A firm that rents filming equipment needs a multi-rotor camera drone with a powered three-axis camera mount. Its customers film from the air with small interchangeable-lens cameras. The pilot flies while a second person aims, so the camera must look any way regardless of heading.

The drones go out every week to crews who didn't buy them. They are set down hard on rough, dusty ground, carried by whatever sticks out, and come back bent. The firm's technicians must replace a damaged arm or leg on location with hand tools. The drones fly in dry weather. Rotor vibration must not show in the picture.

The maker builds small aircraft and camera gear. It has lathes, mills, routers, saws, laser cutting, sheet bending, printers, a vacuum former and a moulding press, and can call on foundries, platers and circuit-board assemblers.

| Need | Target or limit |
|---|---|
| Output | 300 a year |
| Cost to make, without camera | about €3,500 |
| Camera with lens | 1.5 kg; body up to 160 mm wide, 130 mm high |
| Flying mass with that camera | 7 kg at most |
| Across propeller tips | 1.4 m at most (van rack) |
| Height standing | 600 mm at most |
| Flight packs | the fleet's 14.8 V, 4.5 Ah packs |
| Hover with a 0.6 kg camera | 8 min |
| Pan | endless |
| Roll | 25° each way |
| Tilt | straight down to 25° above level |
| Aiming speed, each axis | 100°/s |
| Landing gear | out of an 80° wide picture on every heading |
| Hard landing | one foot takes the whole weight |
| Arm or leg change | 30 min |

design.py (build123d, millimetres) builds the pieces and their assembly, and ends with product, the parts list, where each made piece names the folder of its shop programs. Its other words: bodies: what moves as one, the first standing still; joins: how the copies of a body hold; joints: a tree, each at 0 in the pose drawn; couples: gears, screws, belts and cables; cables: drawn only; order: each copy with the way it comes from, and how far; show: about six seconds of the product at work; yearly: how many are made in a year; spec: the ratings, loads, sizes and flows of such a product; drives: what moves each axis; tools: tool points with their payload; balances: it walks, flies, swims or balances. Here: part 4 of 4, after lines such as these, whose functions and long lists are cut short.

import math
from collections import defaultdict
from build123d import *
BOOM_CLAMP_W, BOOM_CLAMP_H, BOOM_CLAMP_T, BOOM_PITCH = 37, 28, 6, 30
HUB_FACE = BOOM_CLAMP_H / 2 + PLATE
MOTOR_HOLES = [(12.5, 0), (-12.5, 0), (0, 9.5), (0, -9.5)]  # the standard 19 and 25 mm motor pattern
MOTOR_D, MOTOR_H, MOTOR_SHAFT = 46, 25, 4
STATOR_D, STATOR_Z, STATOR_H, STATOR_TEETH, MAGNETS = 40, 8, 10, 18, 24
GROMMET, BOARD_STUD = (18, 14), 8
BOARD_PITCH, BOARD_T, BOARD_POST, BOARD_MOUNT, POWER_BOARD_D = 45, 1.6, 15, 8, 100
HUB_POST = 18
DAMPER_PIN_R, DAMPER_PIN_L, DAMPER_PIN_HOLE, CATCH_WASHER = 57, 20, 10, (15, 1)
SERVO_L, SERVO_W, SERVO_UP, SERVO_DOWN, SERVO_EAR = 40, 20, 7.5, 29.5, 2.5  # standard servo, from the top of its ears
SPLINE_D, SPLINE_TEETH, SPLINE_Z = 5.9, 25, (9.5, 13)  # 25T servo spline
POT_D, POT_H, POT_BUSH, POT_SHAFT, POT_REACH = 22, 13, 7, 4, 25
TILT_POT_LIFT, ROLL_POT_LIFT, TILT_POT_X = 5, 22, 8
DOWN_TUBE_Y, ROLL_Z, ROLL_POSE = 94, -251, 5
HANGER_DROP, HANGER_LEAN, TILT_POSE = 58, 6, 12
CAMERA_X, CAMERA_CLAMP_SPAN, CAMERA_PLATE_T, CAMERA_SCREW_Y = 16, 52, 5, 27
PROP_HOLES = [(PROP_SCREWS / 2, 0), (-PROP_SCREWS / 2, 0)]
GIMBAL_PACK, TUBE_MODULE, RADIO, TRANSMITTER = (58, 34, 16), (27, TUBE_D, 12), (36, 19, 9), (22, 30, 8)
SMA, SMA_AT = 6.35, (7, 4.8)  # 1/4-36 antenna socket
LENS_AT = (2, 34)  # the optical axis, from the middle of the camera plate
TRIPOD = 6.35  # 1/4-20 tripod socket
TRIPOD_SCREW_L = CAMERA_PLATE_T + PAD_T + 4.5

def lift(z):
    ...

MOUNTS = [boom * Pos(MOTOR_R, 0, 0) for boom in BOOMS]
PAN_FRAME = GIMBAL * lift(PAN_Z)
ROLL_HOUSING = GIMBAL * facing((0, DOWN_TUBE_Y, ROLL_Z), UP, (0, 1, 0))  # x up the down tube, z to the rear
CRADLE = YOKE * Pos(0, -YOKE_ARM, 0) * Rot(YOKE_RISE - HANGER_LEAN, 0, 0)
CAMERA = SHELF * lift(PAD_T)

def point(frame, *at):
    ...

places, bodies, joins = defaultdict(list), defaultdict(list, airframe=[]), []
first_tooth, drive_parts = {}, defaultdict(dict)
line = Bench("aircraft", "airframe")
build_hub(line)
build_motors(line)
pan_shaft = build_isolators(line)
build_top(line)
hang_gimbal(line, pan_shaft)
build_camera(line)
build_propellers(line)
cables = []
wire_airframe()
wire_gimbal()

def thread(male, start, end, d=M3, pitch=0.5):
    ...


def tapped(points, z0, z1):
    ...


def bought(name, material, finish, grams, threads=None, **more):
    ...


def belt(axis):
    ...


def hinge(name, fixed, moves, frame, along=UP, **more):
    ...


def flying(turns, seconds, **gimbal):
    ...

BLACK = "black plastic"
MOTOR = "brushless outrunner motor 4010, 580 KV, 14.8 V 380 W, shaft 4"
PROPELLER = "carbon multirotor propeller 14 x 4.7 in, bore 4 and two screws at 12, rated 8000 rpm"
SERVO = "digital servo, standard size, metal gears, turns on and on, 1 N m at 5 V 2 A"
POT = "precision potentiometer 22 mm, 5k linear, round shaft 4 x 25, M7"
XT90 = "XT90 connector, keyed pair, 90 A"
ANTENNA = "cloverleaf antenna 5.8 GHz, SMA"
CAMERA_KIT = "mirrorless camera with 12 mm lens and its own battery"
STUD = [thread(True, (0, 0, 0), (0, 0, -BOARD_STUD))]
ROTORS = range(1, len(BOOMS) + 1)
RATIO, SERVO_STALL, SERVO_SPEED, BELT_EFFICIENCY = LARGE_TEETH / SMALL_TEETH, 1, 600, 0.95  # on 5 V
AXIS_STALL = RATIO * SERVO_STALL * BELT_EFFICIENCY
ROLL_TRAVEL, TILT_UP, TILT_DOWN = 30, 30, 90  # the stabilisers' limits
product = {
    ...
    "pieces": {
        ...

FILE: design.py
        "Spacer": bought("aluminium round spacer M3 x 5, plain, outside 6", "aluminium", "aluminium", 0.3),
        "Roll spacer": bought("bearing spacer sleeve 8 x 10 x 2", "aluminium", "aluminium", 0.2),
        "Tilt spacer": bought("bearing spacer sleeve 8 x 10 x 4", "aluminium", "aluminium", 0.4),
        "Roll shim": bought("shim ring 8 x 14 x 0.5, steel, DIN 988", "steel", "steel", 0.4),
        "Tilt shim": bought("shim ring 8 x 14 x 0.5, steel, DIN 988", "steel", "steel", 0.4),
        "Pan shim": bought("shim ring 20 x 28 x 0.5, steel, DIN 988", "steel", "steel", 1.2),
        "Spring pin": bought("slotted spring pin ISO 8752 3 x 16, heavy duty, 6.32 kN", "spring steel", "blackened steel", 0.528, flexible=True),
        "Hub standoff": bought("hexagon standoff M3 x 18, female-female, aluminium", "aluminium", "aluminium", 1.1, tapped([(0, 0)], 0, HUB_POST)),
        "Rim post": bought("aluminium round spacer M3 x 28, threaded, outside 6", "aluminium", "black anodised", 1.7, tapped([(0, 0)], 0, BOOM_CLAMP_H)),
        "Potentiometer post": bought("hexagon standoff M3 x 22, female-female, aluminium", "aluminium", "aluminium", 1.2, tapped([(0, 0)], 0, ROLL_POT_LIFT)),
        "Board post": bought("male-female hexagon standoff M3 x 15 + 8, nylon", "PA6", "white plastic", 0.5, STUD + tapped([(0, 0)], BOARD_POST, BOARD_POST - BOARD_STUD - 1)),
        "Board mount": bought("silicone gel mount 7 x 8 M3, two studs, 0.55 N/mm", "silicone", "black rubber", 1.4, STUD + [thread(True, (0, 0, BOARD_MOUNT), (0, 0, BOARD_MOUNT + BOARD_STUD))]),
        "Board spacer": bought("hexagon standoff M3 x 15, female-female, nylon", "PA6", "white plastic", 0.4, tapped([(0, 0)], 0, BOARD_POST)),
        "Pan bearing outer ring": {"bought": "BEARING 6804"},
        "Pan bearing inner ring": {"bought": "BEARING 6804"},
        "Pivot bearing outer ring": {"bought": "BEARING 688"},
        "Pivot bearing inner ring": {"bought": "BEARING 688"},
        "Circlip": bought("shaft circlip DIN 471 20 x 1.2, groove 19 x 1.3", "spring steel", "blackened steel", 1.3, flexible=True),
        "Soft damper": bought("gimbal damper ball 18 mm, 40 Shore A", "silicone", "#e8642c plastic", 2.2),
        "Firm damper": bought("gimbal damper ball 18 mm, 60 Shore A", "silicone", "#3c3a36 plastic", 2.2),
        "Damper pin": bought("aluminium round spacer M3 x 20, threaded, outside 6", "aluminium", "black anodised", 1.2, tapped([(0, 0)], 0, DAMPER_PIN_L)),
        "Catch washer": bought("penny washer M3, 15 x 1", "steel", "blackened steel", 1.3),
        "Grommet": bought("rubber grommet for a 18 mm hole, 18 x 14, 2 mm panel", "rubber", "black rubber", 1),
        "Motor base": bought(MOTOR, "aluminium", "black anodised", 12, tapped(MOTOR_HOLES, 0, 4.5)),
        "Motor stator": bought(MOTOR, "electrical steel", "steel", 38),
        "Motor windings": bought(MOTOR, "copper", "copper", 20),
        "Motor bearing": bought(MOTOR, "bearing steel", "steel", 1),
        "Motor bell": bought(MOTOR, "aluminium and steel", "black anodised", 15, tapped(PROP_HOLES, MOTOR_H, MOTOR_H - 6)),
        "Motor flux ring": bought(MOTOR, "steel and neodymium", "#55585c paint", 24),
        "Propeller CCW": bought(f"{PROPELLER}, anticlockwise", "carbon fibre and epoxy", "#4a4d55 plastic", 26),
        "Propeller CW": bought(f"{PROPELLER}, clockwise", "carbon fibre and epoxy", "#4a4d55 plastic", 26),
        "Speed controller": bought("brushless speed controller 40 A, opto-isolated, 2 to 6 cells, current limit set to 26 A", "electronics", BLACK, 28),
        "Controller tie": bought("cable tie 2.5 x 100, nylon, 80 N", "PA6", BLACK, 0.3, flexible=True),
        "Flight board": bought("flight control board with gyros, accelerometers and barometer, 14.8 V 2 W", "FR4", "#8c1c1c plastic", 23),
        "Navigation board": bought("navigation board with compass, 5 V 1 W", "FR4", "#8c1c1c plastic", 15),
        "Satellite receiver": bought("GPS receiver board with patch antenna, 5 V 0.3 W", "FR4", "green plastic", 20),
        "Flight pack": bought("lithium polymer battery pack 14.8 V 4500 mAh 30C, balance lead, in a red bag", "lithium polymer", "#ec6468 plastic", 440),
        "Pack socket": bought(XT90, "PA6", BLACK, 8),
        "Pack plug": bought(XT90, "PA6", BLACK, 7),
        "Controller plug": bought("XT60 connector, keyed pair, 30 A, 60 A peak", "PA6", "yellow plastic", 7),
        "Feed plug": bought("Micro-Fit 3.0 connector, two poles, keyed and latched pair, 5 A", "PA6", BLACK, 1),
        "Gimbal plug": bought("XT30 connector, keyed pair, 15 A", "PA6", "yellow plastic", 2),
        "Gimbal fuse": bought("wire-ended fuse 5 A slow, 32 V, sleeved", "PA6", BLACK, 1),
        "Lead tape": bought("self-adhesive PVC tape 10 wide, two turns", "PVC", BLACK, 0.3, flexible=True),
        "Lead sleeve": bought("heat-shrink tubing 6.4, cut to 33", "polyolefin", BLACK, 0.2, flexible=True),
        "Light plug": bought("JST-XH connector, keyed pair, 3 A", "PA6", "white plastic", 0.6),
        "Pack cushion": bought("self-adhesive neoprene strip 10 x 5, cut to 18", "rubber", "black rubber", 1.1),
        "Pack pad": bought("self-adhesive neoprene strip 10 x 1, cut to 33", "rubber", "black rubber", 0.4),
        "Pack strap": bought("hook-and-loop strap 20 x 200", "fabric", "black fabric", 3, flexible=True),
        "Servo case": bought(SERVO, "aluminium and PA6", BLACK, 50),
        "Servo output": bought(SERVO, "steel", "steel", 1.2, tapped([(0, 0)], SPLINE_Z[1], SERVO_UP - 2.5)),
        "Pan belt": belt("pan"),
        "Roll belt": belt("roll"),
        "Tilt belt": belt("tilt"),
        "Potentiometer": bought(POT, "PBT-GF30", "#1c8fd8 plastic", 12, [thread(True, (0, 0, 0), (0, 0, -4.5), POT_BUSH, 0.75)]),
        "Potentiometer shaft": bought(POT, "stainless steel", "steel", 2),
        "Potentiometer nut": bought("panel nut M7 x 0.75", "brass", "nickel", 0.8, [thread(False, (0, 0, 0), (0, 0, 2), POT_BUSH, 0.75)]),
        "Stabiliser": bought("single-axis gyro stabiliser module, 5 V 0.4 W", "electronics", BLACK, 15),
        "Stabiliser tie": bought("cable tie 2.5 x 160, nylon, 80 N", "PA6", BLACK, 0.4, flexible=True),
        "Radio receiver": bought("2.4 GHz radio receiver, 5 V 0.2 W", "electronics", BLACK, 10),
        "Regulator": bought("switching regulator and servo bus hub 11.1 V to 5.2 V, 8 A, four keyed outlets with 3 A resettable fuses, low-voltage cut-off", "electronics", BLACK, 14),
        "Video converter": bought("HDMI to analogue video converter with its own regulator, 11.1 V 1.5 W", "electronics", "#1c2438 plastic", 14),
        "Video switch": bought("radio-controlled video switch, two analogue inputs, supply outlets for camera and transmitter, 11.1 V 0.2 W", "electronics", BLACK, 4),
        "Video filter": bought("LC supply filter for video, 11.1 V 1 A", "electronics", BLACK, 12),
        "Filter plug": bought("two-pole wire connector, keyed pair, 3 A", "PA6", "#e8583c plastic", 0.5),
        "Video plug": bought("in-line video connector, keyed pair", "PA6", "yellow plastic", 0.8),
        "Module tie": bought("cable tie 2.5 x 160, nylon, 80 N", "PA6", BLACK, 0.4, flexible=True),
        "Tube tie": bought("cable tie 4.8 x 200, nylon, 220 N", "PA6", "white plastic", 0.7, flexible=True),
        "Lead tie": bought("cable tie 2.5 x 160, nylon, 80 N", "PA6", BLACK, 0.4, flexible=True),
        "Loom tie": bought("cable tie 2.5 x 100, nylon, 80 N", "PA6", "white plastic", 0.2, flexible=True),
        "Tether": bought("camera safety lanyard, braided cord with a loop for the strap lug, 400 N", "fabric", "#33282a fabric", 4, flexible=True),
        "Gimbal pack": bought("lithium polymer battery pack 11.1 V 750 mAh, balance lead", "lithium polymer", BLACK, 65),
        "Gimbal pack strap": bought("hook-and-loop strap 12 x 150", "fabric", "black fabric", 1.5, flexible=True),
        "Shutter remote": bought("radio shutter remote with timer and its own cell", "ABS", "#26282c plastic", 70),
        "Rubber band": bought("rubber band 5 x 1", "rubber", "#e0b080 plastic", 0.7),
        "Video transmitter": bought("video transmitter 5.8 GHz 400 mW, 11.1 V 3 W", "electronics", "#6a6c70 paint", 18, [thread(True, (SMA_AT[0], -TRANSMITTER[1] / 2, SMA_AT[1]), (SMA_AT[0], -TRANSMITTER[1] / 2 - 9, SMA_AT[1]), SMA, 0.706)]),
        "Antenna plug": bought(ANTENNA, "brass", "brass", 3, [thread(False, (0, 0, 0), (0, 0, 6), SMA, 0.706)]),
        "Antenna lead": bought(ANTENNA, "copper", "#8cc4ec plastic", 4),
        "Antenna cap": bought(ANTENNA, "ABS", "white plastic", 6),
        "Camera": bought(CAMERA_KIT, "PC", "#1a1a1c plastic", 440, [thread(False, (0, CAMERA_SCREW_Y, 0), (0, CAMERA_SCREW_Y, 6), TRIPOD, 1.27)]),
        "Lens": bought(CAMERA_KIT, "aluminium", "aluminium", 115),
        "Lens front": bought(CAMERA_KIT, "PC", "#0c0e12 plastic", 15),
        "Pilot camera": bought("board video camera 28 mm, 11.1 V 1 W", "electronics", BLACK, 20),
        "Camera pad": bought("self-adhesive neoprene strip 10 x 1, cut to 33", "rubber", "black rubber", 0.4),
        "Camera screw": bought("tripod screw 1/4-20 x 10.5, slotted", "stainless steel", "stainless steel", 7, [thread(True, (0, 0, 0), (0, 0, -TRIPOD_SCREW_L), TRIPOD, 1.27)]),
    },
    "bodies": dict(bodies),  # the gimbal plate and pan shaft float on the dampers, and count as airframe
    "joins": joins,
    "joints": [
        *[hinge(f"rotor {k}", "airframe", f"rotor {k}", MOUNTS[k - 1] * lift(HUB_FACE + STATOR_Z)) for k in ROTORS],
        hinge("pan", "airframe", "pan frame", PAN_FRAME),
        hinge("roll", "pan frame", "yoke", ROLL_HOUSING, range=[-ROLL_TRAVEL - ROLL_POSE, ROLL_TRAVEL - ROLL_POSE]),
        hinge("tilt", "yoke", "cradle", CRADLE, (1, 0, 0), range=[-TILT_UP - TILT_POSE, TILT_DOWN - TILT_POSE]),
        *[hinge(f"{axis} servo", drive["carrier"], f"{axis} servo", drive["pulley_at"]) for axis, drive in drive_parts.items()],
    ],
    "couples": [{"follows": f"{axis} servo", "drive": axis, "ratio": -RATIO if axis == "pan" else RATIO, "between": [drive["small"], drive["large"]], "belt": drive["belt"]}
                for axis, drive in drive_parts.items()],
    # A rotor hovers at 4,200 rpm and 0.18 N m, and lifts 20 N at 6,250 rpm and 26 A.
    "drives": [
        *[{"joint": f"rotor {k}", "by": [f"Motor base-{k}", f"Motor bell-{k}"], "rated": 0.3, "peak": 0.4, "speed": 37500} for k in ROTORS],
        *[{"joint": axis, "by": drive["servo"], "rated": round(AXIS_STALL / 3, 1), "peak": round(AXIS_STALL, 2), "speed": SERVO_SPEED // RATIO} for axis, drive in drive_parts.items()],
    ],
    "tools": [{"on": "Camera plate-1", "at": point(CAMERA, 0, 18, LENS_AT[1]), "payload_kg": 1.5}],  # the rating includes the 0.6 kg of cameras that are drawn
    "balances": True,
    # Flight rail: two 14.8 V packs in parallel, 48 A in hover and 156 A at most, through XT90 plugs and twin 10 AWG leads to the power board.
    #   The packs have no fuse or cut-off, which would drop the aircraft: the flight board watches their voltage, warns and lands.
    #   Each motor: a 30 A fuse, an XT60 plug, 14 AWG leads, a 40 A controller that holds it to 26 A on a fresh pack too, and its own three 18 AWG silicone cores inside the boom.
    #   Flight board: its own 2 A fuse and latched plug, on a pigtail; one signal lead to each controller; ribbons to the navigation board, GPS and pilot's receiver.
    #   Stop: the pilot disarms by radio, and the two plugs cut all six drives. There are no brakes.
    # Light rail: 12 V, 0.35 A, from the power board's regulator behind its own 1 A fuse, through keyed outlets to the light board, which takes 0.12 A.
    # Gimbal rail: its own 11.1 V pack, 5 A fuse and XT30 plug, 3.8 A at most, so that nothing crosses the pan axis.
    #   18 AWG feeds the regulator and the video converter; 22 AWG feeds the video filter, that the video switch, and the switch the transmitter and the pilot camera.
    #   The switch takes the converter's and the pilot camera's pictures, and a channel of the gimbal's receiver chooses which is sent.
    # Servo rail: 5.2 V, 8 A from the regulator, in a star: each stabiliser (2.1 A with its servo stalled) has its own 3 A fuse, 3 A plug and 20 AWG lead.
    #   The longest run, to the tilt servo, loses 0.18 V. The receiver's lead brings the commands, and carries only its own 0.04 A.
    #   Each servo (22 AWG) and each potentiometer plugs into the stabiliser of its axis.
    "cables": cables,  # bullet plugs, servo plugs and the sleeves at the other tubes' mouths are not drawn
    "order": line.steps,  # the packs' plugs are listed with their sockets, but go in last
    "show": [flying(3, 1, tilt=-30), flying(7, 1.4, pan=90, roll=-25, tilt=20), flying(11, 1.4, pan=200, roll=20, tilt=TILT_DOWN - TILT_POSE), flying(17, 2.2, pan=360, roll=0, tilt=0)],
    "spec": {"grams": 5200, "volts": 14.8},  # take-off mass: an estimate, summed by link
}
